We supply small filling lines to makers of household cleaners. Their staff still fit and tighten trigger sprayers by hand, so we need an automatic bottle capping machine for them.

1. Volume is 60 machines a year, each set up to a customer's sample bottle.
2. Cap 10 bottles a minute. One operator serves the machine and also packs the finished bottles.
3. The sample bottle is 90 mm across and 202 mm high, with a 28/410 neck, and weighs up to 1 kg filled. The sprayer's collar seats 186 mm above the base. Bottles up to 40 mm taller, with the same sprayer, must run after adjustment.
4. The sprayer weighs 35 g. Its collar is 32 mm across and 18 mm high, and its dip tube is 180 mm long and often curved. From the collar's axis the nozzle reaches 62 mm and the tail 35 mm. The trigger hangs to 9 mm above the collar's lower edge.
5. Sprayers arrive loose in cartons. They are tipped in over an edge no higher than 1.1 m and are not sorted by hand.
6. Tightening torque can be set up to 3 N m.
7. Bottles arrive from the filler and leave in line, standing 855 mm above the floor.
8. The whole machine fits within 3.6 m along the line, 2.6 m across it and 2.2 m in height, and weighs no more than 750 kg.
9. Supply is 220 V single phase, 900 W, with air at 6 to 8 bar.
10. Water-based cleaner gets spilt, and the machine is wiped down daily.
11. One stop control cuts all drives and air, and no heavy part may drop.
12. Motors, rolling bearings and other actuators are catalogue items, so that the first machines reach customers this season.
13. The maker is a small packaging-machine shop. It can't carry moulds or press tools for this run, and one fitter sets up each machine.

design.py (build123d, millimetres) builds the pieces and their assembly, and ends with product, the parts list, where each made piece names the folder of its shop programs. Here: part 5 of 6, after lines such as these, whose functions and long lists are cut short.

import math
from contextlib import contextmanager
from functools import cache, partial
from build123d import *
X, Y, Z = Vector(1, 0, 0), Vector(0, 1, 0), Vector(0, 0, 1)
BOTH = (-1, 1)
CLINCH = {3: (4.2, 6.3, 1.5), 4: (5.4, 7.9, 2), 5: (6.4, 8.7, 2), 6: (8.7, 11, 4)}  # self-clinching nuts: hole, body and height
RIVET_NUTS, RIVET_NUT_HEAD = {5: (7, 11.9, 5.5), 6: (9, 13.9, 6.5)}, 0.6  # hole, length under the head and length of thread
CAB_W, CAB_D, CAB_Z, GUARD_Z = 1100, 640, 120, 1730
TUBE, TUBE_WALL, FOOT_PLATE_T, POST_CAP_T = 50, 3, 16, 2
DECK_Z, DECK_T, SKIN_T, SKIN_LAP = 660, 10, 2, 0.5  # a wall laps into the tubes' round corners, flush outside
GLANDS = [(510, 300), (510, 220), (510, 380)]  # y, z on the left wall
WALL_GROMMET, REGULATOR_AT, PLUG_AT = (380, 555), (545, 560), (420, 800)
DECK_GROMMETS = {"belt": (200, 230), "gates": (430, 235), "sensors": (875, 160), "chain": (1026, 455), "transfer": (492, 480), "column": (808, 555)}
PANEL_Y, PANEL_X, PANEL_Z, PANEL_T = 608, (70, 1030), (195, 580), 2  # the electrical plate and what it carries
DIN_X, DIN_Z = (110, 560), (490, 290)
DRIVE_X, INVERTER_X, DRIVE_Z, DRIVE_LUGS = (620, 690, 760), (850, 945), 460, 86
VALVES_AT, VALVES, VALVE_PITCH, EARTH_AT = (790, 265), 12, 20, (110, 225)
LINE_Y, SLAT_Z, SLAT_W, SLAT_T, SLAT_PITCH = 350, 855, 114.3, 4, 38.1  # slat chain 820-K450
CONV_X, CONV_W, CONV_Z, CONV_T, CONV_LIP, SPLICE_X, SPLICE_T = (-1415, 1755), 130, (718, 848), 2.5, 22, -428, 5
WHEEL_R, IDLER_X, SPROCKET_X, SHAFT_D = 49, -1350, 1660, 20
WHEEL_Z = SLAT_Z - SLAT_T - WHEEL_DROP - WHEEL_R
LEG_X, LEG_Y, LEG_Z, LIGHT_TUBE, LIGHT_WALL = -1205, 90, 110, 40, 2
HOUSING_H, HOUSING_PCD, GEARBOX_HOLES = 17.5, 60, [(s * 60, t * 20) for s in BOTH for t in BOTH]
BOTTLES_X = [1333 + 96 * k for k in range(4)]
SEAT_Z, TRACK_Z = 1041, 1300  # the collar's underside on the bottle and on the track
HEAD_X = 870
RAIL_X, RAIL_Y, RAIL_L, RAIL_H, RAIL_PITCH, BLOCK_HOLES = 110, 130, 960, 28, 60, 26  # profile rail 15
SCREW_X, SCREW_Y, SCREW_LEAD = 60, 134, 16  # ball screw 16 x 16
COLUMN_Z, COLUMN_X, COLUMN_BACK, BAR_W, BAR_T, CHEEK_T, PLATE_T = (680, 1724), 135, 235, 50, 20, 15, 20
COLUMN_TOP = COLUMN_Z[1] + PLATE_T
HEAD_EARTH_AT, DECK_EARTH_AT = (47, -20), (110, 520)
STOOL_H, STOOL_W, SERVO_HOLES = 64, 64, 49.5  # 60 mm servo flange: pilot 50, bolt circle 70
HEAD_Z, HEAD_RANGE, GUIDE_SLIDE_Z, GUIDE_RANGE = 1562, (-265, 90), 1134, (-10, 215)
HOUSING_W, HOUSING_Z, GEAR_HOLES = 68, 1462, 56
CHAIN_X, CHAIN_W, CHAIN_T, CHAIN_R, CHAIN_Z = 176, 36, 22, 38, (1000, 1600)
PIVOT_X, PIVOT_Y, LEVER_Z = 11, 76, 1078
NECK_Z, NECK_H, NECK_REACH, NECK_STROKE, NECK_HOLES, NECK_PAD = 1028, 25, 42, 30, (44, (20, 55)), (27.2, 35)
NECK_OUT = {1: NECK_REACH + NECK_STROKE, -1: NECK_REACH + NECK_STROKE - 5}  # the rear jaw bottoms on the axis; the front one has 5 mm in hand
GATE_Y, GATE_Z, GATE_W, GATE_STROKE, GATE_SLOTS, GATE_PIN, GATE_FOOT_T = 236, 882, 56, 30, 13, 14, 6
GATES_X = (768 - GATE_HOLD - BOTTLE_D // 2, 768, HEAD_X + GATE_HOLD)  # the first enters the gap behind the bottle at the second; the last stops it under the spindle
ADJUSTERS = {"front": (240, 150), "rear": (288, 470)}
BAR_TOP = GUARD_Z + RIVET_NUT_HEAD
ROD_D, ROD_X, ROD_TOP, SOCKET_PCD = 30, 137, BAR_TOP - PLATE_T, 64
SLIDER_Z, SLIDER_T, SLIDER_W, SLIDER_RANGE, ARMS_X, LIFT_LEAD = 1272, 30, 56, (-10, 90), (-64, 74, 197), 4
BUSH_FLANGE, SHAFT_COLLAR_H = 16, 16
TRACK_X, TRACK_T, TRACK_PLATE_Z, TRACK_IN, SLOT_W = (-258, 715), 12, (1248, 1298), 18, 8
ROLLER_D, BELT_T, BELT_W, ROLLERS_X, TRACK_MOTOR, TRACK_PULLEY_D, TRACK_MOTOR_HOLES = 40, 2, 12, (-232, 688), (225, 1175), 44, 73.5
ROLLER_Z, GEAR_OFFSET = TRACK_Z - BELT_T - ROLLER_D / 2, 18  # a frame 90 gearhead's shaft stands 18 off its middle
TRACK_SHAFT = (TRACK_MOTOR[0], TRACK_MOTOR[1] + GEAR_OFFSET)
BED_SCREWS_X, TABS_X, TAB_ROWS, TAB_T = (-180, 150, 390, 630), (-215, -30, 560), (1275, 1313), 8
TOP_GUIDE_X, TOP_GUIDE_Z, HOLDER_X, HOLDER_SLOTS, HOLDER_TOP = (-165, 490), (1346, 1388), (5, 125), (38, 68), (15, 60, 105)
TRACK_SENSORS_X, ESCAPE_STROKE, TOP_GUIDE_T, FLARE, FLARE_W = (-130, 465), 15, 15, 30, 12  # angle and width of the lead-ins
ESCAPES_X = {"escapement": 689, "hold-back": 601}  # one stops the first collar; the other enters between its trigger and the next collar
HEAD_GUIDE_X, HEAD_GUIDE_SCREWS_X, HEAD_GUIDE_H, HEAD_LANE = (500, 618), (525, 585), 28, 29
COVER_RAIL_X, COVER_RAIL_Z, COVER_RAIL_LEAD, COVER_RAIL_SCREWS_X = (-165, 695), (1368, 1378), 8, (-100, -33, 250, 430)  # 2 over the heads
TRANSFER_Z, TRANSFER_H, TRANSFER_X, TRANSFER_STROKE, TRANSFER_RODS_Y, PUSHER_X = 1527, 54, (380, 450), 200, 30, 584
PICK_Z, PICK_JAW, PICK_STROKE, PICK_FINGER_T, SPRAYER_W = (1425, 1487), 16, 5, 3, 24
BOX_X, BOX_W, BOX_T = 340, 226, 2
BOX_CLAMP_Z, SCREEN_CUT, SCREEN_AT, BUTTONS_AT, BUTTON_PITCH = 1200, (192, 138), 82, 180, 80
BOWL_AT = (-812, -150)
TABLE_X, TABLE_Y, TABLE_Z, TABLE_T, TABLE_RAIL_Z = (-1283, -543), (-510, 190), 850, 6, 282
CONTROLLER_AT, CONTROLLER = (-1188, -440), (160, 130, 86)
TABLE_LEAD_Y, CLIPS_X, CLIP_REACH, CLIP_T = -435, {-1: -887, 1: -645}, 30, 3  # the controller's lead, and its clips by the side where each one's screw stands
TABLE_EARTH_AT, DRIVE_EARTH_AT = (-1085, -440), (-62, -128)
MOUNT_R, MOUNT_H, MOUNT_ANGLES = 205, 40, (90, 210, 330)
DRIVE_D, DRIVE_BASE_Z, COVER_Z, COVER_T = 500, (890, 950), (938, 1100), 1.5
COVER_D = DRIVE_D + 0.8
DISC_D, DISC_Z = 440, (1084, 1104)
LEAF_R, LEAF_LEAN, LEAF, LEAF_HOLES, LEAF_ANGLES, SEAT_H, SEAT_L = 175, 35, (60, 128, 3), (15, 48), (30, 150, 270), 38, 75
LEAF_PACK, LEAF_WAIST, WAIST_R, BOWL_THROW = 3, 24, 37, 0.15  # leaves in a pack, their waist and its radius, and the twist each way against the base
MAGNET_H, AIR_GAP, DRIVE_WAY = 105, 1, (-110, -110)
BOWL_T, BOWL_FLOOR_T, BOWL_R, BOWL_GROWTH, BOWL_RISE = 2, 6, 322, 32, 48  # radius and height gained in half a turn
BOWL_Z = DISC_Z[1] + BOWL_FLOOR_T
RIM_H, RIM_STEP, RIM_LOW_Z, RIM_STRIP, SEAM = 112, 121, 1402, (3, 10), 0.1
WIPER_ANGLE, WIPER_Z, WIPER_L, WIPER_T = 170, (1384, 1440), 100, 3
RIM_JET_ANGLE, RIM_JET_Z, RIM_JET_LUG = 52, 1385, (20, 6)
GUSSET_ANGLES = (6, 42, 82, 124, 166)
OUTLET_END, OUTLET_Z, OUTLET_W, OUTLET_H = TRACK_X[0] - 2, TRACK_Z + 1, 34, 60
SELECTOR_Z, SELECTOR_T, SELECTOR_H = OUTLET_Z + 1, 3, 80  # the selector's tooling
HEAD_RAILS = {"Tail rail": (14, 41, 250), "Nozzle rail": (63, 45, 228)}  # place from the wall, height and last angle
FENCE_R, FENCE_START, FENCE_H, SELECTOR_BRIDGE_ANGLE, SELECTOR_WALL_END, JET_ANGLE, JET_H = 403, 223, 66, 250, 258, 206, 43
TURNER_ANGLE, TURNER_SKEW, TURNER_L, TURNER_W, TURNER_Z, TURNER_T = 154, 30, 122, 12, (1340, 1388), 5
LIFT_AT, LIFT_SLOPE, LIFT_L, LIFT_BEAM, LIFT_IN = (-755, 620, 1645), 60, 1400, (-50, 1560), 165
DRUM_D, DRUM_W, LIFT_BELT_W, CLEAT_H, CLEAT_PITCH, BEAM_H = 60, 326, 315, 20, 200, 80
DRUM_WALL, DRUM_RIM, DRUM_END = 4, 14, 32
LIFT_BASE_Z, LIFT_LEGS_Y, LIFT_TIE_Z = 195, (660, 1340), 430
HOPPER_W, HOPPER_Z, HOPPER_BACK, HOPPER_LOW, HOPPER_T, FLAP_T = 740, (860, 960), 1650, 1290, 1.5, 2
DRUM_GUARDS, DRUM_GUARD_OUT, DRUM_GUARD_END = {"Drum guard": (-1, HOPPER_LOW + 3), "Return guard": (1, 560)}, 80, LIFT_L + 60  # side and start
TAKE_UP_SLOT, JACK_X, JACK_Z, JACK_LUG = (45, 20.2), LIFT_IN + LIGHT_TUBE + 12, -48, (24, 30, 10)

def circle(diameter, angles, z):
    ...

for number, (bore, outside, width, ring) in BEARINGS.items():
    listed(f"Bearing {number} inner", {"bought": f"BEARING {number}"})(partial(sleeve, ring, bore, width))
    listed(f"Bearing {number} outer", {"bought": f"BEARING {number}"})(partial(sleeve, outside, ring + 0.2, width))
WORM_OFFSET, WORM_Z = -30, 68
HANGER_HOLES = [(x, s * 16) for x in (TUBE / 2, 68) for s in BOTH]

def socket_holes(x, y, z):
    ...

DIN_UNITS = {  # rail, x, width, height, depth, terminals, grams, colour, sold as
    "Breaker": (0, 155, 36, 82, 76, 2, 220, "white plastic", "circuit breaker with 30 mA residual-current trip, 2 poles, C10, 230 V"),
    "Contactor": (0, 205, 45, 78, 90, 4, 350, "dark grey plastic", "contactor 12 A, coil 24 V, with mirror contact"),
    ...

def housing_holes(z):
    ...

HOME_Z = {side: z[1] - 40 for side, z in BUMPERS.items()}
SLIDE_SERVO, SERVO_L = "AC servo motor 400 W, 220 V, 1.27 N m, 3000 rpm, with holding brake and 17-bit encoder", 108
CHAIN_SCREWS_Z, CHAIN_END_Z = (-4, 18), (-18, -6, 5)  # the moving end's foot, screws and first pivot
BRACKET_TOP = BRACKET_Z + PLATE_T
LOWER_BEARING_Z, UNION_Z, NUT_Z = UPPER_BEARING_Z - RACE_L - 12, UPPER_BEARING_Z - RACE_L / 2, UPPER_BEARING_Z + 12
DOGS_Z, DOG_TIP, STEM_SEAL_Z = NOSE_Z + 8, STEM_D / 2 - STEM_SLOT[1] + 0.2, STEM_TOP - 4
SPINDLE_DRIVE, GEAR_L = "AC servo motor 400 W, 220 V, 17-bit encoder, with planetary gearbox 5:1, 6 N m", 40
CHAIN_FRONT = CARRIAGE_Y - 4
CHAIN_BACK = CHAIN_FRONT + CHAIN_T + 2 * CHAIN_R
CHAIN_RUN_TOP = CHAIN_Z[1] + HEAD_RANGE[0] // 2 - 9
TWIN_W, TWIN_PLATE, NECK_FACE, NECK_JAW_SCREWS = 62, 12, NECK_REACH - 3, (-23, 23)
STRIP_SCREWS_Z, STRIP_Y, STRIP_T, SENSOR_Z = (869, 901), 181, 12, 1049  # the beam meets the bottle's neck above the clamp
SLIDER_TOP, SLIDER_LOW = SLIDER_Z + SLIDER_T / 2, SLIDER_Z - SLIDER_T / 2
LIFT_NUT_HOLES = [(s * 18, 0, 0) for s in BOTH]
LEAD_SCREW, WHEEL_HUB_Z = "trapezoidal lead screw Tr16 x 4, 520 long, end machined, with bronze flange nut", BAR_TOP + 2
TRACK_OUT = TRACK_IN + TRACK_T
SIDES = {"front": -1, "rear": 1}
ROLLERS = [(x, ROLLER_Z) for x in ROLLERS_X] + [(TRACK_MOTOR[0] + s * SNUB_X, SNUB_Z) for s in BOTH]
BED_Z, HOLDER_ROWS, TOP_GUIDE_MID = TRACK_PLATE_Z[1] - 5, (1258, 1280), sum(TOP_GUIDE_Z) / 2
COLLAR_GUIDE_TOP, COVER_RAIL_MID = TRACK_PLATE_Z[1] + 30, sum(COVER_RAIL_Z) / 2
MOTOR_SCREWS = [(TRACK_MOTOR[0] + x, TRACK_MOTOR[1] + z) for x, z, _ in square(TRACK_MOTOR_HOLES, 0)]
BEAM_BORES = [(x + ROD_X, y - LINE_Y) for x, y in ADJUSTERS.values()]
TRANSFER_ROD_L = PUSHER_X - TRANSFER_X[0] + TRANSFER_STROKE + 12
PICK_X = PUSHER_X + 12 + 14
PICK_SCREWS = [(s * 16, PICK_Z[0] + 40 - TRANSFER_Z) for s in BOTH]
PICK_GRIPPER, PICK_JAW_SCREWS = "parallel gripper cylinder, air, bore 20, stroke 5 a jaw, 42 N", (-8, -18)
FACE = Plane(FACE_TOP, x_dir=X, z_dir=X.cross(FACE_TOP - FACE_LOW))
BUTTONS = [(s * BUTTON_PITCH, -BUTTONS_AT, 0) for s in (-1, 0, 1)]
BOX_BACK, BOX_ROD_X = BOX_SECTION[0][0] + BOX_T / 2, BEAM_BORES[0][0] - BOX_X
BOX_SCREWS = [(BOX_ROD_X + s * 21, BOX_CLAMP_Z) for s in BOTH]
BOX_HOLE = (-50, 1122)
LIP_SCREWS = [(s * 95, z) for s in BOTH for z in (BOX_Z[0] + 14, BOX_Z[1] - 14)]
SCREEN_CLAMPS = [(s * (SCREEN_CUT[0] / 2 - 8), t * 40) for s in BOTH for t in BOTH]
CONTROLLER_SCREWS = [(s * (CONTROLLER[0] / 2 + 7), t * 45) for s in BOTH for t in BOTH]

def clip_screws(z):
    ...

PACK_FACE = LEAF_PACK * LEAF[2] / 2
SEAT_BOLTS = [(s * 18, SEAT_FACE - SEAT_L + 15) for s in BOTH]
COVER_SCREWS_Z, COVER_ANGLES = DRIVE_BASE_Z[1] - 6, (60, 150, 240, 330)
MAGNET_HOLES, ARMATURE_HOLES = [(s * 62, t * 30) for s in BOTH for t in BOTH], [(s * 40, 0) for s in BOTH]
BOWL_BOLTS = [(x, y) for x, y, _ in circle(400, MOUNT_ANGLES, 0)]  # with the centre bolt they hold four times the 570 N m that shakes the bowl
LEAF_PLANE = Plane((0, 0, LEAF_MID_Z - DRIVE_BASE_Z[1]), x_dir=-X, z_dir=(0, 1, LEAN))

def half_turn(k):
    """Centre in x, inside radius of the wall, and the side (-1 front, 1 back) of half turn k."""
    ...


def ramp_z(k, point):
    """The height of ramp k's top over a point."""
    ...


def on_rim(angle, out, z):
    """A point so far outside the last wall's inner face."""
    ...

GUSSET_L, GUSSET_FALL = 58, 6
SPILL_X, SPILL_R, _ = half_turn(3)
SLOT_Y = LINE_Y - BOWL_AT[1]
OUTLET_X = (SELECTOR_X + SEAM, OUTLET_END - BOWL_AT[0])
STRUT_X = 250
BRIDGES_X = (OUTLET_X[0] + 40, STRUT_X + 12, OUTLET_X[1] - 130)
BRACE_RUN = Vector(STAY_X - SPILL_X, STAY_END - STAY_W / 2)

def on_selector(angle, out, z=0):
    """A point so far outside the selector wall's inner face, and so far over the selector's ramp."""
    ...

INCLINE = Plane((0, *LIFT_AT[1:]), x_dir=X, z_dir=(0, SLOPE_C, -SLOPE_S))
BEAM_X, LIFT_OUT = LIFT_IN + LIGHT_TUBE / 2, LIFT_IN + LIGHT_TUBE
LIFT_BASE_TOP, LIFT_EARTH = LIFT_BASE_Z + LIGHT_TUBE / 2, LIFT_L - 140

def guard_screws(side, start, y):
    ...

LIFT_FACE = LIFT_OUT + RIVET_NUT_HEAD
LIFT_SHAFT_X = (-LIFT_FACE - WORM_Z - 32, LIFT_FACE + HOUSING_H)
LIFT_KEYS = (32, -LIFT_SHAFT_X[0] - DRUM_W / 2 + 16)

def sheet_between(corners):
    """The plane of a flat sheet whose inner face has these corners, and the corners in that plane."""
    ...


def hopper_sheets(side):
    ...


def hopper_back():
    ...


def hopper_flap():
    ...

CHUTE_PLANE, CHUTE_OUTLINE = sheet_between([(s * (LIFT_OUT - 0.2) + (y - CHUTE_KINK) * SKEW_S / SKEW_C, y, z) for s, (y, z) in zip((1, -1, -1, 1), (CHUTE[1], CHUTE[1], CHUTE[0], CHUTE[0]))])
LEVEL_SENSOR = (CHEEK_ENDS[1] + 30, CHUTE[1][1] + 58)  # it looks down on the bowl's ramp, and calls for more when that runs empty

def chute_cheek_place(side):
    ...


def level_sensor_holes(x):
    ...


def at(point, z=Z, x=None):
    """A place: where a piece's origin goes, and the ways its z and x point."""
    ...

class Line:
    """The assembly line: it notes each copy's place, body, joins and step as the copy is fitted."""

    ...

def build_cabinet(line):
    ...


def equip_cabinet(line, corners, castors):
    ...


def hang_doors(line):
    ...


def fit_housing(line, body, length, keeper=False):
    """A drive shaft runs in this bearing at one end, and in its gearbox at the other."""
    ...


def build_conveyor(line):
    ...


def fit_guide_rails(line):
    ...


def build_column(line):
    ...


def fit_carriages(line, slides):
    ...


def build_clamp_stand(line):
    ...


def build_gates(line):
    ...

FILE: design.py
def build_adjusters(line):
    def collar(z):
        line.fit("Shaft collar", (-ROD_X, 0, z), Z, GUARD_Z - z)
        line.screws("Set", 8, 8, [(-ROD_X, -ROD_D / 2 - 7.98, z + SHAFT_COLLAR_H / 2)], Y)

    for name, (x, y) in ADJUSTERS.items():
        with line.within(Pos(x, y, 0)):
            for s in BOTH:
                line.fit("Rod socket", at((s * ROD_X, 0, DECK_Z), Z, Y * SIDES[name]), Z)
                line.screws("Cap", 6, 20, socket_holes(s * ROD_X, 0, DECK_Z + 12), -Z)
                line.fit("Column rod", (s * ROD_X, 0, DECK_Z), Z, GUARD_Z - DECK_Z + 20)
                line.screws("Set", 8, 10, [(s * ROD_X, SIDES[name] * (ROD_D / 2 + 9.98), DECK_Z + 30)], -Y * SIDES[name])
            if name == "front":
                line.fit("Box clamp", (ROD_X, 0, BOX_CLAMP_Z), Z, 600)
                line.screws("Set", 8, 12, [(ROD_X, 26.98, BOX_CLAMP_Z + s * 9) for s in BOTH], -Y)
                with line.within(Pos(BOX_X - x, -y, 0)):
                    build_screen_box(line)
            collar(SLIDER_LOW + SLIDER_RANGE[0] - SHAFT_COLLAR_H)
            with line.within(body=f"{name} track"), line.group(f"{name} slider", Z, 550):
                bar = line.fit(f"{name.title()} slider")
                for s in BOTH:
                    line.fit("Slider bush", (s * ROD_X, 0, SLIDER_TOP), press=bar)
                line.screws("Set", 5, 10, [(s * ROD_X, SIDES[name] * 27.5, SLIDER_Z) for s in BOTH], -Y * SIDES[name])
                line.unit([("Lead screw", f"{name} handwheel"), ("Lead nut", None, Pos(0, 0, SLIDER_LOW))], way=-Z, travel=560)
                line.screws("Cap", 5, 16, [(hx, hy, SLIDER_LOW - 6) for hx, hy, _ in LIFT_NUT_HOLES], Z)
            collar(SLIDER_TOP + BUSH_FLANGE + SLIDER_RANGE[1])
    for name in ADJUSTERS:
        with line.within(Pos(0, LINE_Y, 0), f"{name} track"):
            build_track(line, name)
    with line.within(Pos(0, LINE_Y, TRANSFER_Z)):
        build_transfer(line)
    for name, (x, y) in ADJUSTERS.items():
        with line.within(Pos(x, y, 0)):
            bar = line.fit(f"{name.title()} head bar")
            line.screws("Cap", 8, 35, [(s * ROD_X, 0, BAR_TOP) for s in BOTH], -Z)
            line.fit("Screw bush", (0, 0, BAR_TOP), press=bar)
            with line.within(body=f"{name} handwheel"):
                line.fit("Handwheel", (0, 0, WHEEL_HUB_Z))
                line.screws("Set", 6, 8, [(13, 0, WHEEL_HUB_Z + 22)], -X)
        line.rivet_nuts(6, [(hx, y + hy, GUARD_Z) for hx, hy in HANGER_HOLES[:2]], Z, "Hanger rail-1")
        line.fit("Bar hanger", (0, y, BAR_TOP))
        for length, points in ((30, HANGER_HOLES[:2]), (25, HANGER_HOLES[2:])):
            line.screws("Cap", 6, length, [(hx, y + hy, BAR_TOP + 15) for hx, hy in points], -Z)


def build_transfer(line):
    with line.group("transfer", Z, 400):
        beam = line.fit("Transfer beam")
        for s in BOTH:
            line.fit("Ball bush", at((TRANSFER_X[1], s * TRANSFER_RODS_Y, 0), -X), X, glue=beam)  # in retaining compound: a press would close its play
        line.unit(["Transfer cylinder", ("Transfer piston", "transfer")], at((TRANSFER_X[0], 0, 0), X), -X)
        with line.within(body="transfer"):
            line.fit("Push rod", at((TRANSFER_X[0] + 24, 0, 0), X), X)
            for s in BOTH:
                line.fit("Transfer rod", at((PUSHER_X - TRANSFER_ROD_L, s * TRANSFER_RODS_Y, 0), X), X, TRANSFER_ROD_L)
            line.fit("Pusher plate", (PUSHER_X, 0, 0), X)
            line.screws("Cap", 6, 16, [(PUSHER_X + 5.5, s * TRANSFER_RODS_Y, 0) for s in (-1, 0, 1)], -X)
            place, jaws = Pos(PICK_X, 0, PICK_Z[0] - TRANSFER_Z), (("rear pick finger", Location()), ("front pick finger", Rot(0, 0, 180)))
            line.unit(["Pick gripper", *[("Pick jaw", *jaw) for jaw in jaws]], place, X)
            line.screws("Cap", 5, 30, [(PICK_X + 8, y, z) for y, z in PICK_SCREWS], -X)
        for (body, turn), name in zip(jaws, ("Pick finger", "Front pick finger")):
            with line.within(place * turn, body):
                line.fit(name, way=Y, travel=20)
                line.screws("Button", 4, 10, [(0, PICK_JAW + PICK_FINGER_T, z) for z in PICK_JAW_SCREWS], -Y)
    for (x, y), s in zip(BEAM_BORES, BOTH):
        line.screws("Set", 8, 12, [(x, y + s * 26.98, t * 13) for t in BOTH], -Y * s)


def build_track(line, name):
    side, (screw_x, screw_y) = SIDES[name], ADJUSTERS[name]
    out, face, slider_y = Y * side, side * TRACK_OUT, screw_y - LINE_Y
    with line.group(f"{name} track", path=[Z * 30, -X * 1100]):
        line.fit(f"{name.title()} track plate")
        for x in ARMS_X:
            line.fit(f"{name.title()} track arm", at((screw_x + x, slider_y - side * SLIDER_W / 2, SLIDER_Z), Z, -X * side), out)
        line.screws("Cap", 6, 16, [(screw_x + x, side * (TRACK_IN + 6.5), SLIDER_Z) for x in ARMS_X], out)
        line.fit(*(("Belt bed", (0, -TRACK_IN, BED_Z)) if side < 0 else ("Slide rail", (0, 0, 0))), -out)
        line.screws("Cap", 4, 25, [(x, face, BED_Z) for x in BED_SCREWS_X], -out)
        line.fit("Collar guide", (0, side * (TRACK_IN + TRACK_T / 2), 0))
        for x in TABS_X:
            line.fit("Tall tab" if (x, side) == (TABS_X[0], -1) else "Track tab", (x, face + side * TAB_T / 2, 0), out)
        line.screws("Cap", 5, 20, [(x, face + side * TAB_T, z) for x in TABS_X for z in TAB_ROWS], -out)
        line.fit("Guide holder", (0, face + side * TAB_T / 2, 0), out)
        line.fit("Top guide" if side > 0 else "Front top guide", (0, face - side * TOP_GUIDE_T / 2, 0))
        line.fit("Head guide", at((0, 0, COLLAR_GUIDE_TOP + HEAD_GUIDE_H / 2), Z * side))
        line.screws("Button", 4, 35, [(x, side * (TRACK_IN + TRACK_T / 2), COLLAR_GUIDE_TOP + HEAD_GUIDE_H) for x in HEAD_GUIDE_SCREWS_X], -Z)
        line.screws("Cap", 5, 20, [(x, face + side * TAB_T, HOLDER_ROWS[0]) for x in HOLDER_SLOTS] + [(x, face + side * TAB_T, TOP_GUIDE_MID) for x in HOLDER_TOP], -out)
        for x in TRACK_SENSORS_X:
            line.fit("Beam sensor", at((x, face, TOP_GUIDE_MID - 8), out), out, 20)
        if side < 0:
            line.fit("Cover rail")
            line.screws("Cap", 4, 25, [(x, face, COVER_RAIL_MID) for x in COVER_RAIL_SCREWS_X], -out)
            for body, x in ESCAPES_X.items():
                line.unit(["Escapement cylinder", ("Escapement pin", body)], at((x, face, TAB_ROWS[1]), Y), -Y, 30)
            for k, (x, z) in enumerate(ROLLERS):
                line.unit(["Roller stud", ("Roller", f"belt roller {k + 1}")], at((x, -TRACK_IN, z), Y), Y, 30)
            x, z = TRACK_MOTOR
            line.unit(["Track motor", ("Track motor shaft", "belt drive", Pos(0, GEAR_OFFSET, 0))], at((x, face, z), -Y), -Y)
            line.screws("Cap", 6, 60, [(sx, face - 50, sz) for sx, sz in MOTOR_SCREWS], Y)
            with line.within(at((x, 1 - TRACK_IN, TRACK_SHAFT[1]), Y), "belt drive"):
                line.fit("Track pulley", travel=30)
                line.screws("Set", 5, 12, [(17, 0, 6.5)], -X)
            line.fit("Cap belt", in_place="wound")  # stretched on from the slot's side
    line.screws("Cap", 8, 60, [(screw_x + x, slider_y + side * (SLIDER_W / 2 - 12), SLIDER_Z) for x in ARMS_X], -out)


def build_screen_box(line):
    back = line.fit("Box back", way=-Y, travel=200)
    line.fit("Box grommet", at((BOX_HOLE[0], BOX_BACK + 3, BOX_HOLE[1]), Y), Y, 20, press=back)
    line.screws("Cap", 6, 12, [(x, BOX_BACK, z) for x, z in BOX_SCREWS], Y)
    with line.group("screen box", -Y, 200):
        wrap = line.fit("Screen box")
        floor = line.fit("Box floor", way=-Z, weld=wrap)
        for k, sheet in enumerate((floor, wrap)):
            line.clinch(4, [(x, BOX_BACK - BOX_T, z) for x, z in LIP_SCREWS[k::2]], -Y, sheet)
        for s in BOTH:
            line.fit("Box cheek", (s * (BOX_W + BOX_T) / 2, 0, 0), X * s, weld=[wrap, floor])
        with line.within(FACE.offset(BOX_T / 2).location):
            for name, place in zip(("Start button", "Selector", "Stop button"), BUTTONS):
                line.fit(name, place, clamp=wrap)  # by its own ring nut
            line.unit(["Touch screen", ("Screen glass", None, Pos(0, 0, 3))], (0, -SCREEN_AT, 0))
            for x, y in SCREEN_CLAMPS:
                line.fit("Screen clamp", at((x, y - SCREEN_AT, 0), Z, X * x), -Z, 30)
                line.screws("Button", 4, 8, [(x, y - SCREEN_AT, -24)], Z)
    line.screws("Button", 4, 8, [(x, BOX_BACK + 3, z) for x, z in LIP_SCREWS], -Y)


def build_table(line):
    h, top_z = LIGHT_TUBE / 2, TABLE_Z - TABLE_T
    xs, ys = (TABLE_X[0] + h, TABLE_X[1] - h), (TABLE_Y[0] + h, TABLE_Y[1] - h)
    corners = [(x, y) for y in ys for x in xs]
    legs = [line.fit("Table leg", (x, y, LEG_Z + FOOT_PLATE_T)) for x, y in corners]
    for z in (TABLE_RAIL_Z, top_z - h):
        rails = [line.fit("Table long rail", at((xs[0] + h, y, z), X), weld=legs[2 * k:2 * k + 2]) for k, y in enumerate(ys)]
        rails += [line.fit("Table short rail", at((x, ys[0] + h, z), Y), weld=legs[k::2]) for k, x in enumerate(xs)]
    line.fit("Table top", (0, 0, TABLE_Z), weld=rails)
    for leg, (x, y) in zip(legs, corners):
        line.fit("Table foot plate", (x, y, LEG_Z), -Z, weld=leg)
    for x, y in corners:
        line.foot(["Table foot", "Table foot pad"], x, y, LEG_Z)
    line.earth(at((*TABLE_EARTH_AT, TABLE_Z)), 8)
    for side, p in zip(CLIPS_X, clip_screws(TABLE_Z)):
        line.fit("Cable clip", at(p, Z, -X * side))
    line.screws("Button", 6, 8, clip_screws(TABLE_Z + CLIP_T), -Z)
    with line.within(Pos(*CONTROLLER_AT, TABLE_Z)):
        line.unit(["Bowl controller", "Controller panel"])
        line.screws("Button", 4, 6, [(x, y, 2) for x, y in CONTROLLER_SCREWS], -Z)


def build_bowl_drive(line):
    """The air gap is set on a shim within the leaves' wide holes. All screws of drive and bowl go in with thread locker."""
    floor, t = DRIVE_BASE_Z[1], LEAF[2]
    for p in circle(2 * MOUNT_R, MOUNT_ANGLES, TABLE_Z):
        line.fit("Rubber mount", p)
    line.fit("Cord grip", at((*DRIVE_WAY, DRIVE_BASE_Z[0]), -Z), -Z, 20, press=line.fit("Drive base"))
    line.screws("Cap", 10, 70, circle(2 * MOUNT_R, MOUNT_ANGLES, floor), -Z)
    line.earth(at((*DRIVE_EARTH_AT, floor), Z, -X), 10)
    line.fit("Magnet", (0, 0, floor))
    line.screws("Cap", 8, 20, [(x, y, floor + 10) for x, y in MAGNET_HOLES], -Z)
    stations = [Rot(0, 0, a) * Pos(LEAF_R, 0, floor) * Rot(0, 0, 180) for a in LEAF_ANGLES]
    turned_over = Pos(0, 0, DISC_Z[0] - floor) * Rot(180, 0, 0)

    def fit_seat():
        line.fit("Spring seat")
        line.screws("Cap", 10, 50, [(x, y, SEAT_H) for x, y in SEAT_BOLTS], -Z)

    def clamp_leaves():
        with line.within(LEAF_PLANE.location):
            line.fit("Spring clamp", (0, -LEAF_HOLES[1], PACK_FACE), Z, 20)
            line.screws("Cap", 10, 30, [(s * LEAF_HOLES[0], -LEAF_HOLES[1], PACK_FACE + 8) for s in BOTH], -Z)

    for station in stations:
        with line.within(station):
            fit_seat()
            with line.within(LEAF_PLANE.location):
                for k in range(LEAF_PACK):
                    line.fit("Leaf spring", (0, 0, k * t - PACK_FACE), Z, 20)
            clamp_leaves()
    with line.within(body="bowl"):
        with line.group("top disc", Z, 100):
            line.fit("Top disc")
            line.fit("Armature", (0, 0, DISC_Z[0]), -Z)
            line.screws("Cap", 8, 20, [(x, y, DISC_Z[1] - 9) for x, y in ARMATURE_HOLES], -Z)
            for station in stations:
                with line.within(station * turned_over):
                    fit_seat()
        for station in stations:
            with line.within(station * turned_over):
                clamp_leaves()
    line.fit("Drive cover", travel=200)
    for p in circle(COVER_D + 2 * COVER_T, COVER_ANGLES, COVER_SCREWS_Z):
        line.screws("Button", 5, 10, [p], -Vector(p[0], p[1]).normalized())


def build_bowl(line):
    """One closed shell: each half turn is butt-welded to the one before, and the seams are ground smooth."""
    with line.group("bowl", Z, 60):
        floor = line.fit("Bowl floor")
        under, walls = dict.fromkeys((-2, -1), floor), {}
        for k in range(-2, 5):
            if k >= 0:
                under[k] = line.fit(f"Bowl ramp {'ABCDE'[k]}", weld=[walls[k - 2], under[k - 1]])
            walls[k] = line.fit(f"Bowl wall {'ABCDEFG'[k + 2]}", weld=[under[k], *[walls[j] for j in walls if j == k - 1]])
        for k in range(3):
            x, r, _ = half_turn(k)
            for angle in GUSSET_ANGLES:
                out = X.rotate(Axis.Z, -angle - 180 * (k % 2))
                foot = Vector(x, 0) + out * (r + BOWL_T + 0.05)
                z = min(ramp_z(k + 2, foot), ramp_z(k + 2, foot + out * GUSSET_L) + GUSSET_FALL) - BOWL_T - SEAM
                line.fit("Falling gusset", at(foot + Z * z, Z, out), (out - Z / 4).normalized(), weld=[walls[k], under[k + 2]])
        ramp = line.fit("Selector ramp", way=Vector(-1, 1).normalized(), weld=walls[3])
        for name in HEAD_RAILS:
            line.fit(name, weld=ramp)
        fence = line.fit("Selector fence", (0, SLOT_Y - OUTLET_W / 2 - FENCE_R + 0.5, 0), weld=ramp)
        jet = X.rotate(Axis.Z, -JET_ANGLE)
        with line.group("selector wall"):
            wall = line.fit("Selector wall")
            line.clinch(5, [on_selector(JET_ANGLE, BOWL_T, JET_H)], jet, wall)
        line.join(wall, [ramp, walls[4]], "weld")
        guide = line.fit("Tail guide", weld=[ramp, wall])
        out = X.rotate(Axis.Z, -SELECTOR_BRIDGE_ANGLE)
        line.fit("Selector bridge", at(Vector(SPILL_X, 0, SELECTOR_Z) + out * (SPILL_R + BOWL_T + SEAM), Z, out), weld=[ramp, wall, walls[3]])
        rails = [line.fit("Outlet rail", at((sum(OUTLET_X) / 2, SLOT_Y, OUTLET_Z), Z, X * s), weld=[ramp, upright]) for s, upright in zip(BOTH, (fence, guide))]
        line.fit("Outlet strut", (STRUT_X, 0, OUTLET_Z), X, weld=[walls[3], rails[0]])
        stay, out = line.fit("Outlet stay", way=X, weld=[walls[3], rails[0]]), BRACE_RUN.normalized()
        line.fit("Outlet brace", at((SPILL_X, 0, 0), Z, out), out.cross(Z), weld=[floor, walls[-1], stay])
        for x in BRIDGES_X:
            line.fit("Outlet bridge", (x, SLOT_Y, OUTLET_Z + 2), weld=rails)
        line.fit("Rim strip", weld=walls[4])
        out = X.rotate(Axis.Z, -WIPER_ANGLE)
        line.fit("Wiper", at(on_rim(WIPER_ANGLE, -WIPER_T / math.sqrt(8) - SEAM, 0), Z, -out.rotate(Axis.Z, 45)), weld=walls[4])
        out = X.rotate(Axis.Z, -TURNER_ANGLE)
        line.fit("Tube finger", at(on_rim(TURNER_ANGLE, -TURNER_T / 2 * math.sin(math.radians(TURNER_SKEW)) - SEAM / 2, 0), Z, -out.rotate(Axis.Z, TURNER_SKEW)), weld=walls[4])
        out = X.rotate(Axis.Z, -RIM_JET_ANGLE)
        with line.within(at(on_rim(RIM_JET_ANGLE, -SEAM, RIM_JET_Z), Z.cross(out), -out)):
            line.fit("Jet lug", way=X, travel=30, weld=walls[4])
            line.fit("Jet throttle", (RIM_JET_LUG[0] - 8, 0, RIM_JET_LUG[1]), travel=20)
        line.fit("Hose clip", at(on_rim(RIM_JET_ANGLE, BOWL_T, RIM_JET_Z + 23), out, Z.cross(out)), out, 20, glue=walls[4])
        line.fit("Jet throttle", at(on_selector(JET_ANGLE, BOWL_T + CLINCH[5][2], JET_H), jet, Z), jet, 20)
    line.fit("Bowl washer", (0, 0, BOWL_Z))
    line.screws("Cap", 16, 35, [(0, 0, BOWL_Z + 10)], -Z)
    line.screws("Button", 10, 25, [(x, y, BOWL_Z) for x, y in BOWL_BOLTS], -Z)

def build_elevator(line):
    incline, h = INCLINE.location, LIGHT_TUBE / 2
    sills = [line.fit("Lift sill", at((0, y, LIFT_BASE_Z), X, -Y)) for y in LIFT_LEGS_Y]
    beams, tall = {}, {}
    for s, name in zip(BOTH, ("Left lift beam", "Right lift beam")):
        x = s * BEAM_X
        line.fit("Lift runner", at((x, LIFT_LEGS_Y[0] + h, LIFT_BASE_Z), Y), weld=sills)
        legs = []
        for leg, y, sill in zip(("Tall lift leg", "Short lift leg"), LIFT_LEGS_Y, sills):
            line.fit("Leg foot plate", (x, y, LIFT_BASE_Z - h - FOOT_PLATE_T), -Z, weld=sill)
            legs.append(line.fit(leg, (x, y, LIFT_BASE_TOP), weld=sill))
        beams[s], tall[s] = line.fit(name, incline * Pos(x, 0, 0), weld=legs), legs[0]
    line.fit("Lift tie", at((0, LIFT_LEGS_Y[0], LIFT_TIE_Z), X, -Y), -Y, weld=list(tall.values()))
    with line.within(incline):
        line.fit("Belt pan", way=-Y, weld=list(beams.values()))
        for s in BOTH:
            line.fit("Lift skirt", (s * (LIFT_IN + 4.8), 0, 0), -Y, weld=beams[s])
            line.fit("Jack lug", (s * (LIFT_OUT + JACK_LUG[0] / 2), 0, JACK_Z), X * s, weld=beams[s])

    def outside(corners, t=HOPPER_T, sense=1):
        """The place of a hopper sheet, with its thickness outside the funnel, or inside it."""
        plane = sheet_between(corners)[0]
        return plane.offset(-t * (sense * plane.z_dir.dot(Vector(0, 1350, HOPPER_Z[0]) - plane.origin) > 0)).location

    sides = []
    for s in BOTH:
        cheek = line.fit("Hopper cheek", outside(hopper_sheets(s)["Hopper cheek"]), weld=beams[s])
        sides.append(line.fit("Hopper side", outside(hopper_sheets(s)["Hopper side"]), X * s, weld=cheek))
    back = line.fit("Hopper back", outside(hopper_back()), Y, weld=sides)
    line.fit("Hopper rim", weld=[back, *sides])
    cheeks = [line.fit("Chute cheek", chute_cheek_place(s), X * s, weld=tall[s]) for s in BOTH]
    line.fit("Chute", CHUTE_PLANE.offset(-SKIN_T * (CHUTE_PLANE.z_dir.Z < 0)).location, -Z, weld=cheeks)

    for s in BOTH:
        for y in LIFT_LEGS_Y:
            line.foot(["Foot stud", "Foot base"], s * BEAM_X, y, LIFT_BASE_Z - h - FOOT_PLATE_T)
    line.fit("Hopper flap", outside(hopper_flap(), FLAP_T, -1), Z, 300, glue=back)
    with line.within(Pos(0, LIFT_LEGS_Y[0], LIFT_TIE_Z + h)):
        line.rivet_nuts(5, [(s * 130, 0, 0) for s in BOTH], Z, "Lift tie-1")
        line.fit("Lift controller", (0, 0, RIVET_NUT_HEAD))
        line.screws("Button", 5, 16, [(s * 130, 0, RIVET_NUT_HEAD + 2) for s in BOTH], -Z)
    with line.within(chute_cheek_place(-1)):
        line.clinch(3, level_sensor_holes(1), X, cheeks[0])
        line.fit("Photo sensor", at((-1, *LEVEL_SENSOR), -X, Y), -X)
        line.screws("Cap", 3, 16, level_sensor_holes(-12), X)
    with line.within(incline):
        line.rivet_nuts(5, [(-LIFT_OUT, 0, LIFT_EARTH)], -X, beams[-1])
        line.earth(at((-LIFT_FACE, 0, LIFT_EARTH), -X, Z), 16)

    def drum(end):
        shell = line.fit("Drum shell", at((DRUM_RIM - DRUM_W / 2, 0, 0), X))
        return [line.fit(end, at((s * DRUM_W / 2, 0, 0), -X * s), X * s, press=shell) for s in BOTH]

    with line.within(incline):
        with line.group("top drum", -Z, 120):
            with line.within(body="elevator idler"):
                ends = drum("Idler drum end")
            for s, end in zip(BOTH, ends):
                line.bearing(6004, at((s * DRUM_W / 2, 0, 0), -X * s), X * s, end, None, "elevator idler")
        for s in BOTH:
            line.fit("Axle shim", at((s * DRUM_W / 2, 0, 0), X * s), -Z, 120)
        line.fit("Drum axle", at((0, 0, 0), X, Z), X, 2 * JACK_X + 40)
        for s in BOTH:
            line.fit("Nut M8", (s * JACK_X, 0, JACK_Z + JACK_LUG[2]), X * s, 30)
            line.screws("Hex", 8, 70, [(s * JACK_X, 0, JACK_Z)], Z)
    with line.within(incline * Pos(0, 0, LIFT_L)):
        with line.within(body="elevator drive"):
            with line.group("bottom drum", Y, 120):
                drum("Drive drum end")
            with line.within(at((LIFT_SHAFT_X[0], 0, 0), X)), line.group("drum shaft", -Z, 540):
                shaft = line.fit("Drum shaft")
                line.fit("Long drum sleeve", at((0, 0, LIFT_KEYS[1] - 16.5), -Z), -Z, 160)
                for z in LIFT_KEYS:
                    line.fit("Key", (0, 0, z), X, press=shaft)
            line.fit("Short drum sleeve", at((DRUM_W / 2 + 0.5, 0, 0), X), X)
            line.screws("Set", 6, 16, [(s * (DRUM_W - DRUM_RIM) / 2, -SHAFT_D / 2 - 16, 0) for s in BOTH], Y)
        with line.within(at((LIFT_FACE, 0, 0), X, -Z)):
            line.rivet_nuts(6, housing_holes(-RIVET_NUT_HEAD), Z, beams[1])
            line.join(shaft, fit_housing(line, "elevator drive", 35, True), "press")
        with line.within(at((-LIFT_FACE, 0, 0), -X, Z)):
            line.rivet_nuts(6, [(x, y, -RIVET_NUT_HEAD) for x, y in GEARBOX_HOLES], Z, beams[-1])
            line.unit(["Elevator gearbox", "Elevator motor", ("Elevator gear output", "elevator drive", Rot(0, 0, 90))], travel=120)
            line.screws("Cap", 6, 25, [(x, y, 8) for x, y in GEARBOX_HOLES], -Z)
    line.fit("Lift belt", incline, in_place="threaded")
    with line.within(incline):
        for name, (side, start) in DRUM_GUARDS.items():
            for s in BOTH:
                line.rivet_nuts(5, [p for p in guard_screws(side, start, BEAM_H / 2) if p[0] * s > 0], Y * side, beams[s])
            if side < 0:
                line.fit(name, way=-Y)
            else:
                with line.group("return guard", Y, 170):
                    line.fit("Guard end", (0, 0, DRUM_GUARD_END), weld=line.fit(name))
            line.screws("Button", 5, 16, guard_screws(side, start, BEAM_H / 2 + RIVET_NUT_HEAD + HOPPER_T), -Y * side, singly=True)


def build_machine():
    line = Line()
    equip_cabinet(line, *build_cabinet(line))
    with line.within(Pos(HEAD_X, LINE_Y, 0)):
        fit_carriages(line, build_column(line))
    with line.within(Pos(0, LINE_Y, 0)):
        build_conveyor(line)
    build_gates(line)
    with line.within(Pos(0, LINE_Y, 0)):
        fit_guide_rails(line)
    build_clamp_stand(line)
    build_adjusters(line)
    hang_doors(line)
    with line.group("bowl feeder", -Y, 900):
        build_table(line)
        with line.within(Pos(*BOWL_AT, 0)):
            build_bowl_drive(line)
            with line.within(body="bowl"):
                build_bowl(line)
    with line.within(Pos(LIFT_AT[0], 0, 0)), line.group("elevator", Y, 700):
        build_elevator(line)
    line.fit("Mains plug", (*PLUG_AT, 0))
    for x in BOTTLES_X:
        bottle, _ = line.unit(["Bottle", ("Sprayer", None, Pos(0, 0, SEAT_Z - SLAT_Z) * Rot(0, 0, -40))], (x, LINE_Y, SLAT_Z), Z, 280)
        line.join(bottle, "Slat chain-1", "rests")
    return line


# ---------------------------------------------------------------- Cables and hoses

SHEATH, AIR_BLUE, EARTH = "black rubber", "#1f78d8 plastic", "#8fbf2a plastic"


def on(point, way=None, body="frame"):
    """A cable's station; where no way is given, the cable heads from the station before to the one after."""
    return [body, Vector(point), way]


def cable(d, finish, *route):
    route = [stop if isinstance(stop, list) else on(stop) for stop in route]
    through = []
    for before, (body, point, way), after in zip([route[0], *route], route, [*route[1:], route[-1]]):
        way = Vector(way) if way else (after[1] - point).normalized() if before[1] == point else (point - before[1]).normalized() + ((after[1] - point).normalized() if after[1] != point else Vector())
        through.append([body, [round(c, 1) for c in point], [round(c, 3) for c in way.normalized()]])
    return {"d": d, "finish": finish, "through": through}


def terminal(name, side, offset=0, way=-Y):
    """The upper (1) or lower (-1) terminals of a unit on the rails."""
    row, x, _, h, d, *_ = DIN_UNITS[name]
    return on((x + offset, PANEL_Y - 0.75 * d, DIN_Z[row] + side * 0.38 * h), way)


def socket(x, depth, which, way=-Y):
    dx, dz = {"mains": (-10, 0), "motor": (-10, -50), "encoder": (10, -50), "control": (10, 0)}[which]
    return on((x + dx, PANEL_Y - depth - 12, DRIVE_Z + dz), way)


def valve(k, port):
    return on((VALVES_AT[0] + (k - (VALVES - 1) / 2) * VALVE_PITCH, PANEL_Y - 59, VALVES_AT[1] + port * 10), -Y)


def rising(x, y, lane=(0, 0), top=20):
    """Up through the deck, in one lane of a grommet."""
    return [on((x + lane[0], y + lane[1], z), Z) for z in (DECK_Z - 30, DECK_Z + top)]


def panel_wiring():
    inner, row = PANEL_Y - 170, partial(terminal, "Terminal row")
    gland = [on((x, *GLANDS[1]), X) for x in (-25, 15)]
    link = lambda d, a, b, finish=SHEATH: cable(d, finish, a, on((a[1] + b[1]) / 2 - Y * (45 + abs(a[1].Y - b[1].Y) / 2), b[1] - a[1]), on(b[1], Y))
    lug = on((EARTH_AT[0] + 15, PANEL_Y - 2.6, EARTH_AT[1]), -X)
    drives = [(x, 130) for x in DRIVE_X] + list(zip(INVERTER_X, (120, 90)))
    return [
        cable(9, SHEATH, on((*PLUG_AT, 12), -X), (200, 780, 5), (10, 740, 5), (-70, 640, 90), *gland, (70, 490, 300), (110, 480, 470), terminal("Breaker", 1, way=Y)),
        cable(3, EARTH, gland[1], (110, 530, 215), (160, 585, 220), lug),
        cable(3, EARTH, row(-1, -90), (175, 550, 245), (160, 590, 228), lug),
        cable(3, EARTH, row(1, -92), (165, 470, 400), (160, 480, 600), (150, 515, 640), on((DECK_EARTH_AT[0] + 15, DECK_EARTH_AT[1], DECK_Z - DECK_T - 2.6), -X)),
        link(5, terminal("Breaker", -1), terminal("Contactor", 1)),
        link(5, row(-1, 85), terminal("Relay row", -1, -35)),
        link(4, terminal("Safety relay", -1, 7), terminal("PLC", -1, -80)),
        link(5, terminal("Breaker", -1, 9), terminal("Power supply", -1)),
        link(5, terminal("Contactor", -1), row(1, -80)),
        link(4, terminal("Power supply", 1), terminal("PLC", 1, -70)),
        link(4, terminal("Power supply", 1, -10), terminal("Safety relay", 1)),
        link(4, terminal("Safety relay", -1), terminal("Contactor", -1, 15)),
        link(6, terminal("PLC", -1, 10), terminal("Relay row", 1)),
        link(9, terminal("PLC", -1, -60), row(1, 60)),
        cable(9, SHEATH, terminal("PLC", -1, 70), (560, inner + 20, 380), (660, 510, 340), on((VALVES_AT[0] - 100, PANEL_Y - 47, VALVES_AT[1] + 50), Y)),
        *[cable(6, SHEATH, row(1, 8 * k - 40), (400, inner - 8 * k, 360), (x - 60, inner - 40, 420), socket(x, depth, "mains", Y)) for k, (x, depth) in enumerate(drives)],
        *[cable(5, SHEATH, terminal("PLC", 1, 30 + 10 * k), (560, inner, 540 + 6 * k), (x - 30, inner - 30, 500), socket(x, depth, "control", Y)) for k, (x, depth) in enumerate(drives)],
        *[cable(3, SHEATH, terminal("Safety relay", 1, -7), (330, inner - 10, 560), (x - 30, inner - 36, 520), socket(x, 130, "control", Y)) for x in DRIVE_X],
        link(4, terminal("Safety relay", -1, -7), terminal("Relay row", 1, -24)),
        *[cable(3, SHEATH, terminal("Relay row", -1, 30 + 10 * k), (x - 80, inner - 10, 330), (x - 30, inner - 30, 440), socket(x, 130, "control", Y)) for k, x in enumerate(DRIVE_X[:2])],
        *[cable(3, SHEATH, terminal("Relay row", 1, 24 + 16 * k), (x - 70, inner - 20, 370), socket(x, 130, "motor", Y)) for k, x in enumerate(DRIVE_X[:2])],
    ]


def head_wiring():
    way_x, way_y = DECK_GROMMETS["column"]
    cables = []
    for s, drive_x in zip(BOTH, DRIVE_X):
        for d, which, dy, dz in ((8, "motor", 4, -8), (6, "encoder", -3, 8)):
            plug = Vector(HEAD_X + s * SCREW_X, LINE_Y + SCREW_Y + 44, COLUMN_TOP + STOOL_H + SERVO_L - 24 + dz)
            cables.append(cable(d, SHEATH, socket(drive_x, 130, which), (drive_x + 30, 420, 500), (way_x - 30, way_y - 30, 585), *rising(way_x, way_y, (s * d / 2, dy), 40),
                                on((way_x + s * 5, way_y + dy, COLUMN_TOP + 15), Z), (plug.X, plug.Y + 45, plug.Z - 40), on(plug, -Y)))
        lane, switch = (s * 9, -3), Vector(HEAD_X + s * (RAIL_X - 16), LINE_Y + RAIL_Y + BAR_T + 6, HOME_Z[s])
        cables.append(cable(3, SHEATH, terminal("PLC", 1, 10 * s), (600, 470, 590), (way_x - 30, way_y - 20, 595), *rising(way_x, way_y, lane, 40), on((way_x + s * 9, way_y - 3, HOME_Z[s] - 90), Z), switch + (0, 35, -12), on(switch, -Y)))

    x, back, front = HEAD_X + CHAIN_X, LINE_Y + CHAIN_BACK - CHAIN_T / 2, LINE_Y + CHAIN_FRONT + CHAIN_T / 2
    loop = lambda dx: [on((x + dx, back, CHAIN_RUN_TOP), Z), on((x + dx, (back + front) / 2, CHAIN_Z[1] + CHAIN_R + 12), -Y, "head"), on((x + dx, front, HEAD_Z + CHAIN_END_Z[2]), -Z, "head")]
    chain = lambda dx: [*rising(*DECK_GROMMETS["chain"], (dx * 0.7, 0)), on((x + dx, back, CHAIN_Z[0] - 10), Z), *loop(dx), on((x + dx, front, HEAD_Z - 20), -Z, "head")]
    head = lambda point, way=None: on(point, way, "head")
    cables.append(cable(CHAIN_T + 6, "#23252e plastic", *loop(0)))
    for d, which, dx, dz in ((8, "motor", -9, 80), (6, "encoder", -1, 96)):
        cables.append(cable(d, SHEATH, socket(DRIVE_X[2], 130, which), (840, 420, 470), (1000, 450, 575), *chain(dx), head((x - 35, front - 40, HEAD_Z - 50)),
                            head((HEAD_X + 90, LINE_Y + 10, HEAD_Z + 40), Z), head((HEAD_X + 44, LINE_Y, BRACKET_TOP + GEAR_L + dz), -X)))
    cables.append(cable(6, SHEATH, valve(10, 1), (960, 440, 380), *chain(6), head((x - 50, front - 30, UNION_Z - 20)), head((HEAD_X + 70, LINE_Y, UNION_Z + 50)), head((HEAD_X + 46, LINE_Y, UNION_Z + 16), -Z)))
    cables.append(cable(3, SHEATH, terminal("PLC", 1, 28), (700, 400, 500), (990, 450, 570), *chain(-5), head((x - 45, front - 30, DOGS_Z + 10)), head((HEAD_X + 85, LINE_Y + 5, DOGS_Z)), head((HEAD_X + HOUSING_W / 2 + 18, LINE_Y, DOGS_Z), -X)))
    lug = Vector(HEAD_X + HEAD_EARTH_AT[0], LINE_Y + HEAD_EARTH_AT[1] + 15, BRACKET_TOP + 2.6)
    cables.append(cable(3, EARTH, terminal("Terminal row", 1, 90), (700, 400, 380), (990, 445, 560), *chain(3), head((x - 35, front - 36, HEAD_Z - 44)), head((HEAD_X + 85, LINE_Y + 45, HEAD_Z + 25)), head(lug + (4, 28, 12)), head(lug, -Y)))
    guide = lambda point, way=None: on(point, way, "tube guide")
    # The tube guide's hoses rise along the right cheek and roll in a loop behind both screws
    for s, lane, y, finish in zip(BOTH, ((7, -7), (9.5, 1)), (568, 573), (SHEATH, AIR_BLUE)):
        cables.append(cable(4, finish, valve(9, s), (870, 450, 400), (way_x + 8, 450, 550), (way_x + 8, way_y - 25, 595), *rising(way_x, way_y, lane, 40), on((1000, y, 880), Z), on((1000, y, 1300), Z),
                            guide((1000, y, 1360), Z), guide((972, y, 1392), -X), guide((940, y, 1368)), guide((890, y, 1265)), guide((835, y, LEVER_Z + 50), -Z), guide((HEAD_X + s * 10, LINE_Y + 176, LEVER_Z + 12), -Y)))
    for s, y, finish in zip(BOTH, (10, 72), (SHEATH, AIR_BLUE)):
        cables.append(cable(4, finish, valve(8, s), (850, 450, 400), (way_x - 8, 450, 550), (way_x, way_y - 25, 595), *rising(way_x, way_y, (s * 2.5, -9), 40), (way_x + 10, way_y - 10, NECK_Z + 10),
                            (HEAD_X - 76, LINE_Y + NECK_OUT[1] + y + 30, NECK_Z + 18), on((HEAD_X - 45, LINE_Y + NECK_OUT[1] + y, NECK_Z), X)))
    cables.append(cable(3, SHEATH, terminal("PLC", 1, 16), (600, 470, 594), (way_x - 30, way_y - 20, 598), *rising(way_x, way_y, (0, 10), 40), (way_x + 10, way_y - 8, NECK_Z + 10),
                        (HEAD_X - 30, LINE_Y + NECK_OUT[1] + 110, NECK_Z + 8), on((HEAD_X - 22, LINE_Y + NECK_OUT[1] + 83, NECK_Z + 6), -Y)))
    return cables


def deck_wiring():
    cables = []
    for k, x in enumerate(GATES_X):
        for s, y, finish in zip(BOTH, (GATE_Y - 8, GATE_Y - 52 - GATE_STROKE), (AIR_BLUE, SHEATH)):
            joins = Vector(x - 85, 190, 718 + 0.3 * (x - GATES_X[0]))
            cables.append(cable(4, finish, valve(k, s), (560, 330, 420), *rising(*DECK_GROMMETS["gates"], (5 * k - 5, 3 * s - 3)), (500, 195, 714), *[(570, 190, 714)] * bool(k), joins, on((x, y, GATE_Z - 34), Z)))
        cables.append(cable(3, SHEATH, terminal("PLC", 1, 60 + 8 * k), (470, 330, 570), *rising(*DECK_GROMMETS["gates"], (-8, 3 * k - 3)), (500, 195, 714), *[(570, 190, 714)] * bool(k), joins, on((x, GATE_Y - 50, GATE_Z - 10), Z)))
    cables.append(cable(18, SHEATH, on((*DECK_GROMMETS["gates"], DECK_Z + 10), Z), (500, 195, 714), (580, 190, 716), (690, 190, 750), (790, 190, 785)))

    hole = DECK_GROMMETS["sensors"]
    for k, x in enumerate(GATES_X[1:]):
        cables.append(cable(4, SHEATH, terminal("PLC", 1, 10 * k - 30), (650, 300, 560), *rising(*hole, (5 * k - 3, -5)), (826, 165, 830), (790 + 55 * k, 160, 925), (x - GATE_W / 2 - STRIP_T - 9, 162, 995), on((x - GATE_W / 2 - STRIP_T - 5.5, STRIP_Y + 5, SENSOR_Z - 16), Z)))
    for s, y, finish in zip(BOTH, (10, 72), (SHEATH, AIR_BLUE)):
        cables.append(cable(4, finish, valve(7, s), (850, 300, 420), *rising(*hole, (3 * s, 4)), (965, 175, 800), (965, 205, 980), (948, LINE_Y - NECK_OUT[-1] - y - 10, NECK_Z + 3), on((HEAD_X + 45, LINE_Y - NECK_OUT[-1] - y, NECK_Z), -X)))
    cables.append(cable(3, SHEATH, terminal("PLC", 1, -8), (650, 300, 566), *rising(*hole, (8, 0)), (968, 178, 800), (968, 208, 980), (948, 235, NECK_Z + 3), on((HEAD_X + TWIN_W / 2, LINE_Y - NECK_OUT[-1] - 40, NECK_Z), -X)))

    front = lambda point, way=None: on(point, way, "front track")
    behind = lambda x, down, deep, sense=1: on(FACE.from_local_coords((BOX_X + x, -down, -deep)), FACE.z_dir * sense)
    hole = DECK_GROMMETS["belt"]  # above the deck, all that feeds the track and the transfer bows out far enough for their highest setting
    cables.append(cable(14, SHEATH, socket(INVERTER_X[1], 90, "motor"), (800, 360, 400), (300, 260, 500), *rising(*hole, (3, 0)), (184, 148, 775), (176, 74, 900), (182, 146, 1020), front((TRACK_MOTOR[0], LINE_Y - TRACK_OUT - 100, TRACK_MOTOR[1] - 54), Z)))
    cables.append(cable(9, SHEATH, terminal("PLC", 1, -50), (410, 330, 560), *rising(*DECK_GROMMETS["gates"], (0, 6)), (402, 205, 800), (398, 200, 1020), (330, 180, 1110), on((BOX_X + BOX_HOLE[0], BOX_BACK + 10, BOX_HOLE[1]), -Y), on((BOX_X + BOX_HOLE[0], 90, BOX_HOLE[1]), -Y), behind(-30, SCREEN_AT + 20, 21)))
    cables.append(cable(4, SHEATH, terminal("Safety relay", 1, 7), (380, 330, 570), *rising(*DECK_GROMMETS["gates"], (7, 3)), (408, 208, 800), (404, 204, 1020), (335, 186, 1112), on((BOX_X + BOX_HOLE[0] + 5, BOX_BACK + 10, BOX_HOLE[1] + 4), -Y), on((BOX_X + BOX_HOLE[0] + 5, 90, BOX_HOLE[1] + 4), -Y), (BOX_X + 50, 40, 1096), behind(BUTTON_PITCH, BUTTONS_AT, 33)))
    for x, _, _ in BUTTONS[:2]:
        cables.append(cable(3, SHEATH, behind(x / 2, SCREEN_AT + 50, 21, -1), behind(0.75 * x, BUTTONS_AT - 20, 55)[1], behind(x, BUTTONS_AT, 33)))
    eye = lambda x, s: Vector(x, LINE_Y + s * (TRACK_OUT + 34), TOP_GUIDE_MID - 8)
    cables.append(cable(7, SHEATH, terminal("PLC", 1, -40), (250, 330, 560), *rising(*hole, (-8, 0)), (60, 215, 770), (22, 120, 960), front((55, 272, 1215)), front((-30, 272, 1238)), front((-125, 262, 1275)), front(eye(TRACK_SENSORS_X[0], -1), Y)))

    hole, rear = DECK_GROMMETS["transfer"], lambda point, way=None: on(point, way, "rear track")
    riser = lambda lane: [*rising(*hole, lane), *[on((552 + lane[0], 630 + lane[1], z), Z) for z in (860, 1070)], *[rear((hole[0] + lane[0], hole[1] + 36 + lane[1], z), Z) for z in (1230, 1305)]]
    arch = [(478, 440, 1440), (535, 432, 1560), (605, 385, 1612), (640, 290, 1555), (655, 272, 1440), front((648, 280, 1325), -Z)]
    cables.append(cable(22, SHEATH, rear((475, 465, 1365), Z), *arch))
    for k, x in enumerate(ESCAPES_X.values()):
        cables.append(cable(4, AIR_BLUE, valve(3 + 3 * k, 1), (600, 440, 420), *riser((0, 3 * k)), rear((475, 465, 1365), Z), *arch, front(((x + 648) / 2, 258, 1298)), front((x, LINE_Y - TRACK_OUT - 42, TAB_ROWS[1]), Y)))
    cables.append(cable(4, SHEATH, terminal("PLC", 1, 20), (480, 440, 580), *riser((-6, 0)), rear((475, 465, 1365), Z), *arch[:-1], front((560, 262, 1345)), front(eye(TRACK_SENSORS_X[1], -1), Y)))
    for k, x in enumerate(TRACK_SENSORS_X):
        cables.append(cable(4, SHEATH, terminal("PLC", 1, 5 * k), (470, 440, 580), *riser((5 * k - 3, 6)), rear((x + 40, 470 + 60 * (k == 0), 1345)), rear(eye(x, 1), -Y)))
    slide = lambda point, way=None: on(point, way, "transfer")
    loop = [rear((515, 555, 1385)), (590, 580, 1400), (630, 500, 1402), slide((575, 390, 1404)), slide((562, 315, 1410))]  # the gripper's hoses keep their stroke behind the track
    for s, x, z, finish in zip(BOTH, (TRANSFER_X[0] - 8, TRANSFER_X[0] - 52 - TRANSFER_STROKE), (20, 50), (AIR_BLUE, SHEATH)):
        cables.append(cable(4, finish, valve(4, s), (610, 430, 420), *riser((6, 3 * s - 3)), (485, 515, 1530), (400, 410, 1600), (x + 10, 375, 1600), on((x, LINE_Y, TRANSFER_Z + 34), -Z)))
        cables.append(cable(4, finish, valve(5, s), (620, 420, 420), *riser((3 * s - 2, -6)), *loop, slide((PICK_X - 22, 289, PICK_Z[0] + z - 10)), slide((PICK_X, LINE_Y - 39, PICK_Z[0] + z), Y)))
    cables.append(cable(3, SHEATH, terminal("PLC", 1, 24), (484, 440, 584), *riser((-7, -5)), (485, 515, 1530), (400, 410, 1600), (300, 370, 1590), on((280, LINE_Y, TRANSFER_Z + 10), -Z)))
    cables.append(cable(8, SHEATH, socket(INVERTER_X[0], 120, "motor"), (900, 430, 470), (1000, 450, 570), *rising(*DECK_GROMMETS["chain"], (0, -7)), (1120, 470, 770), (1400, 475, 740), (1620, 565, 760), on((SPROCKET_X - WORM_OFFSET, LINE_Y + CONV_W / 2 + WORM_Z + 75, WHEEL_Z - 100), -Z)))
    return cables
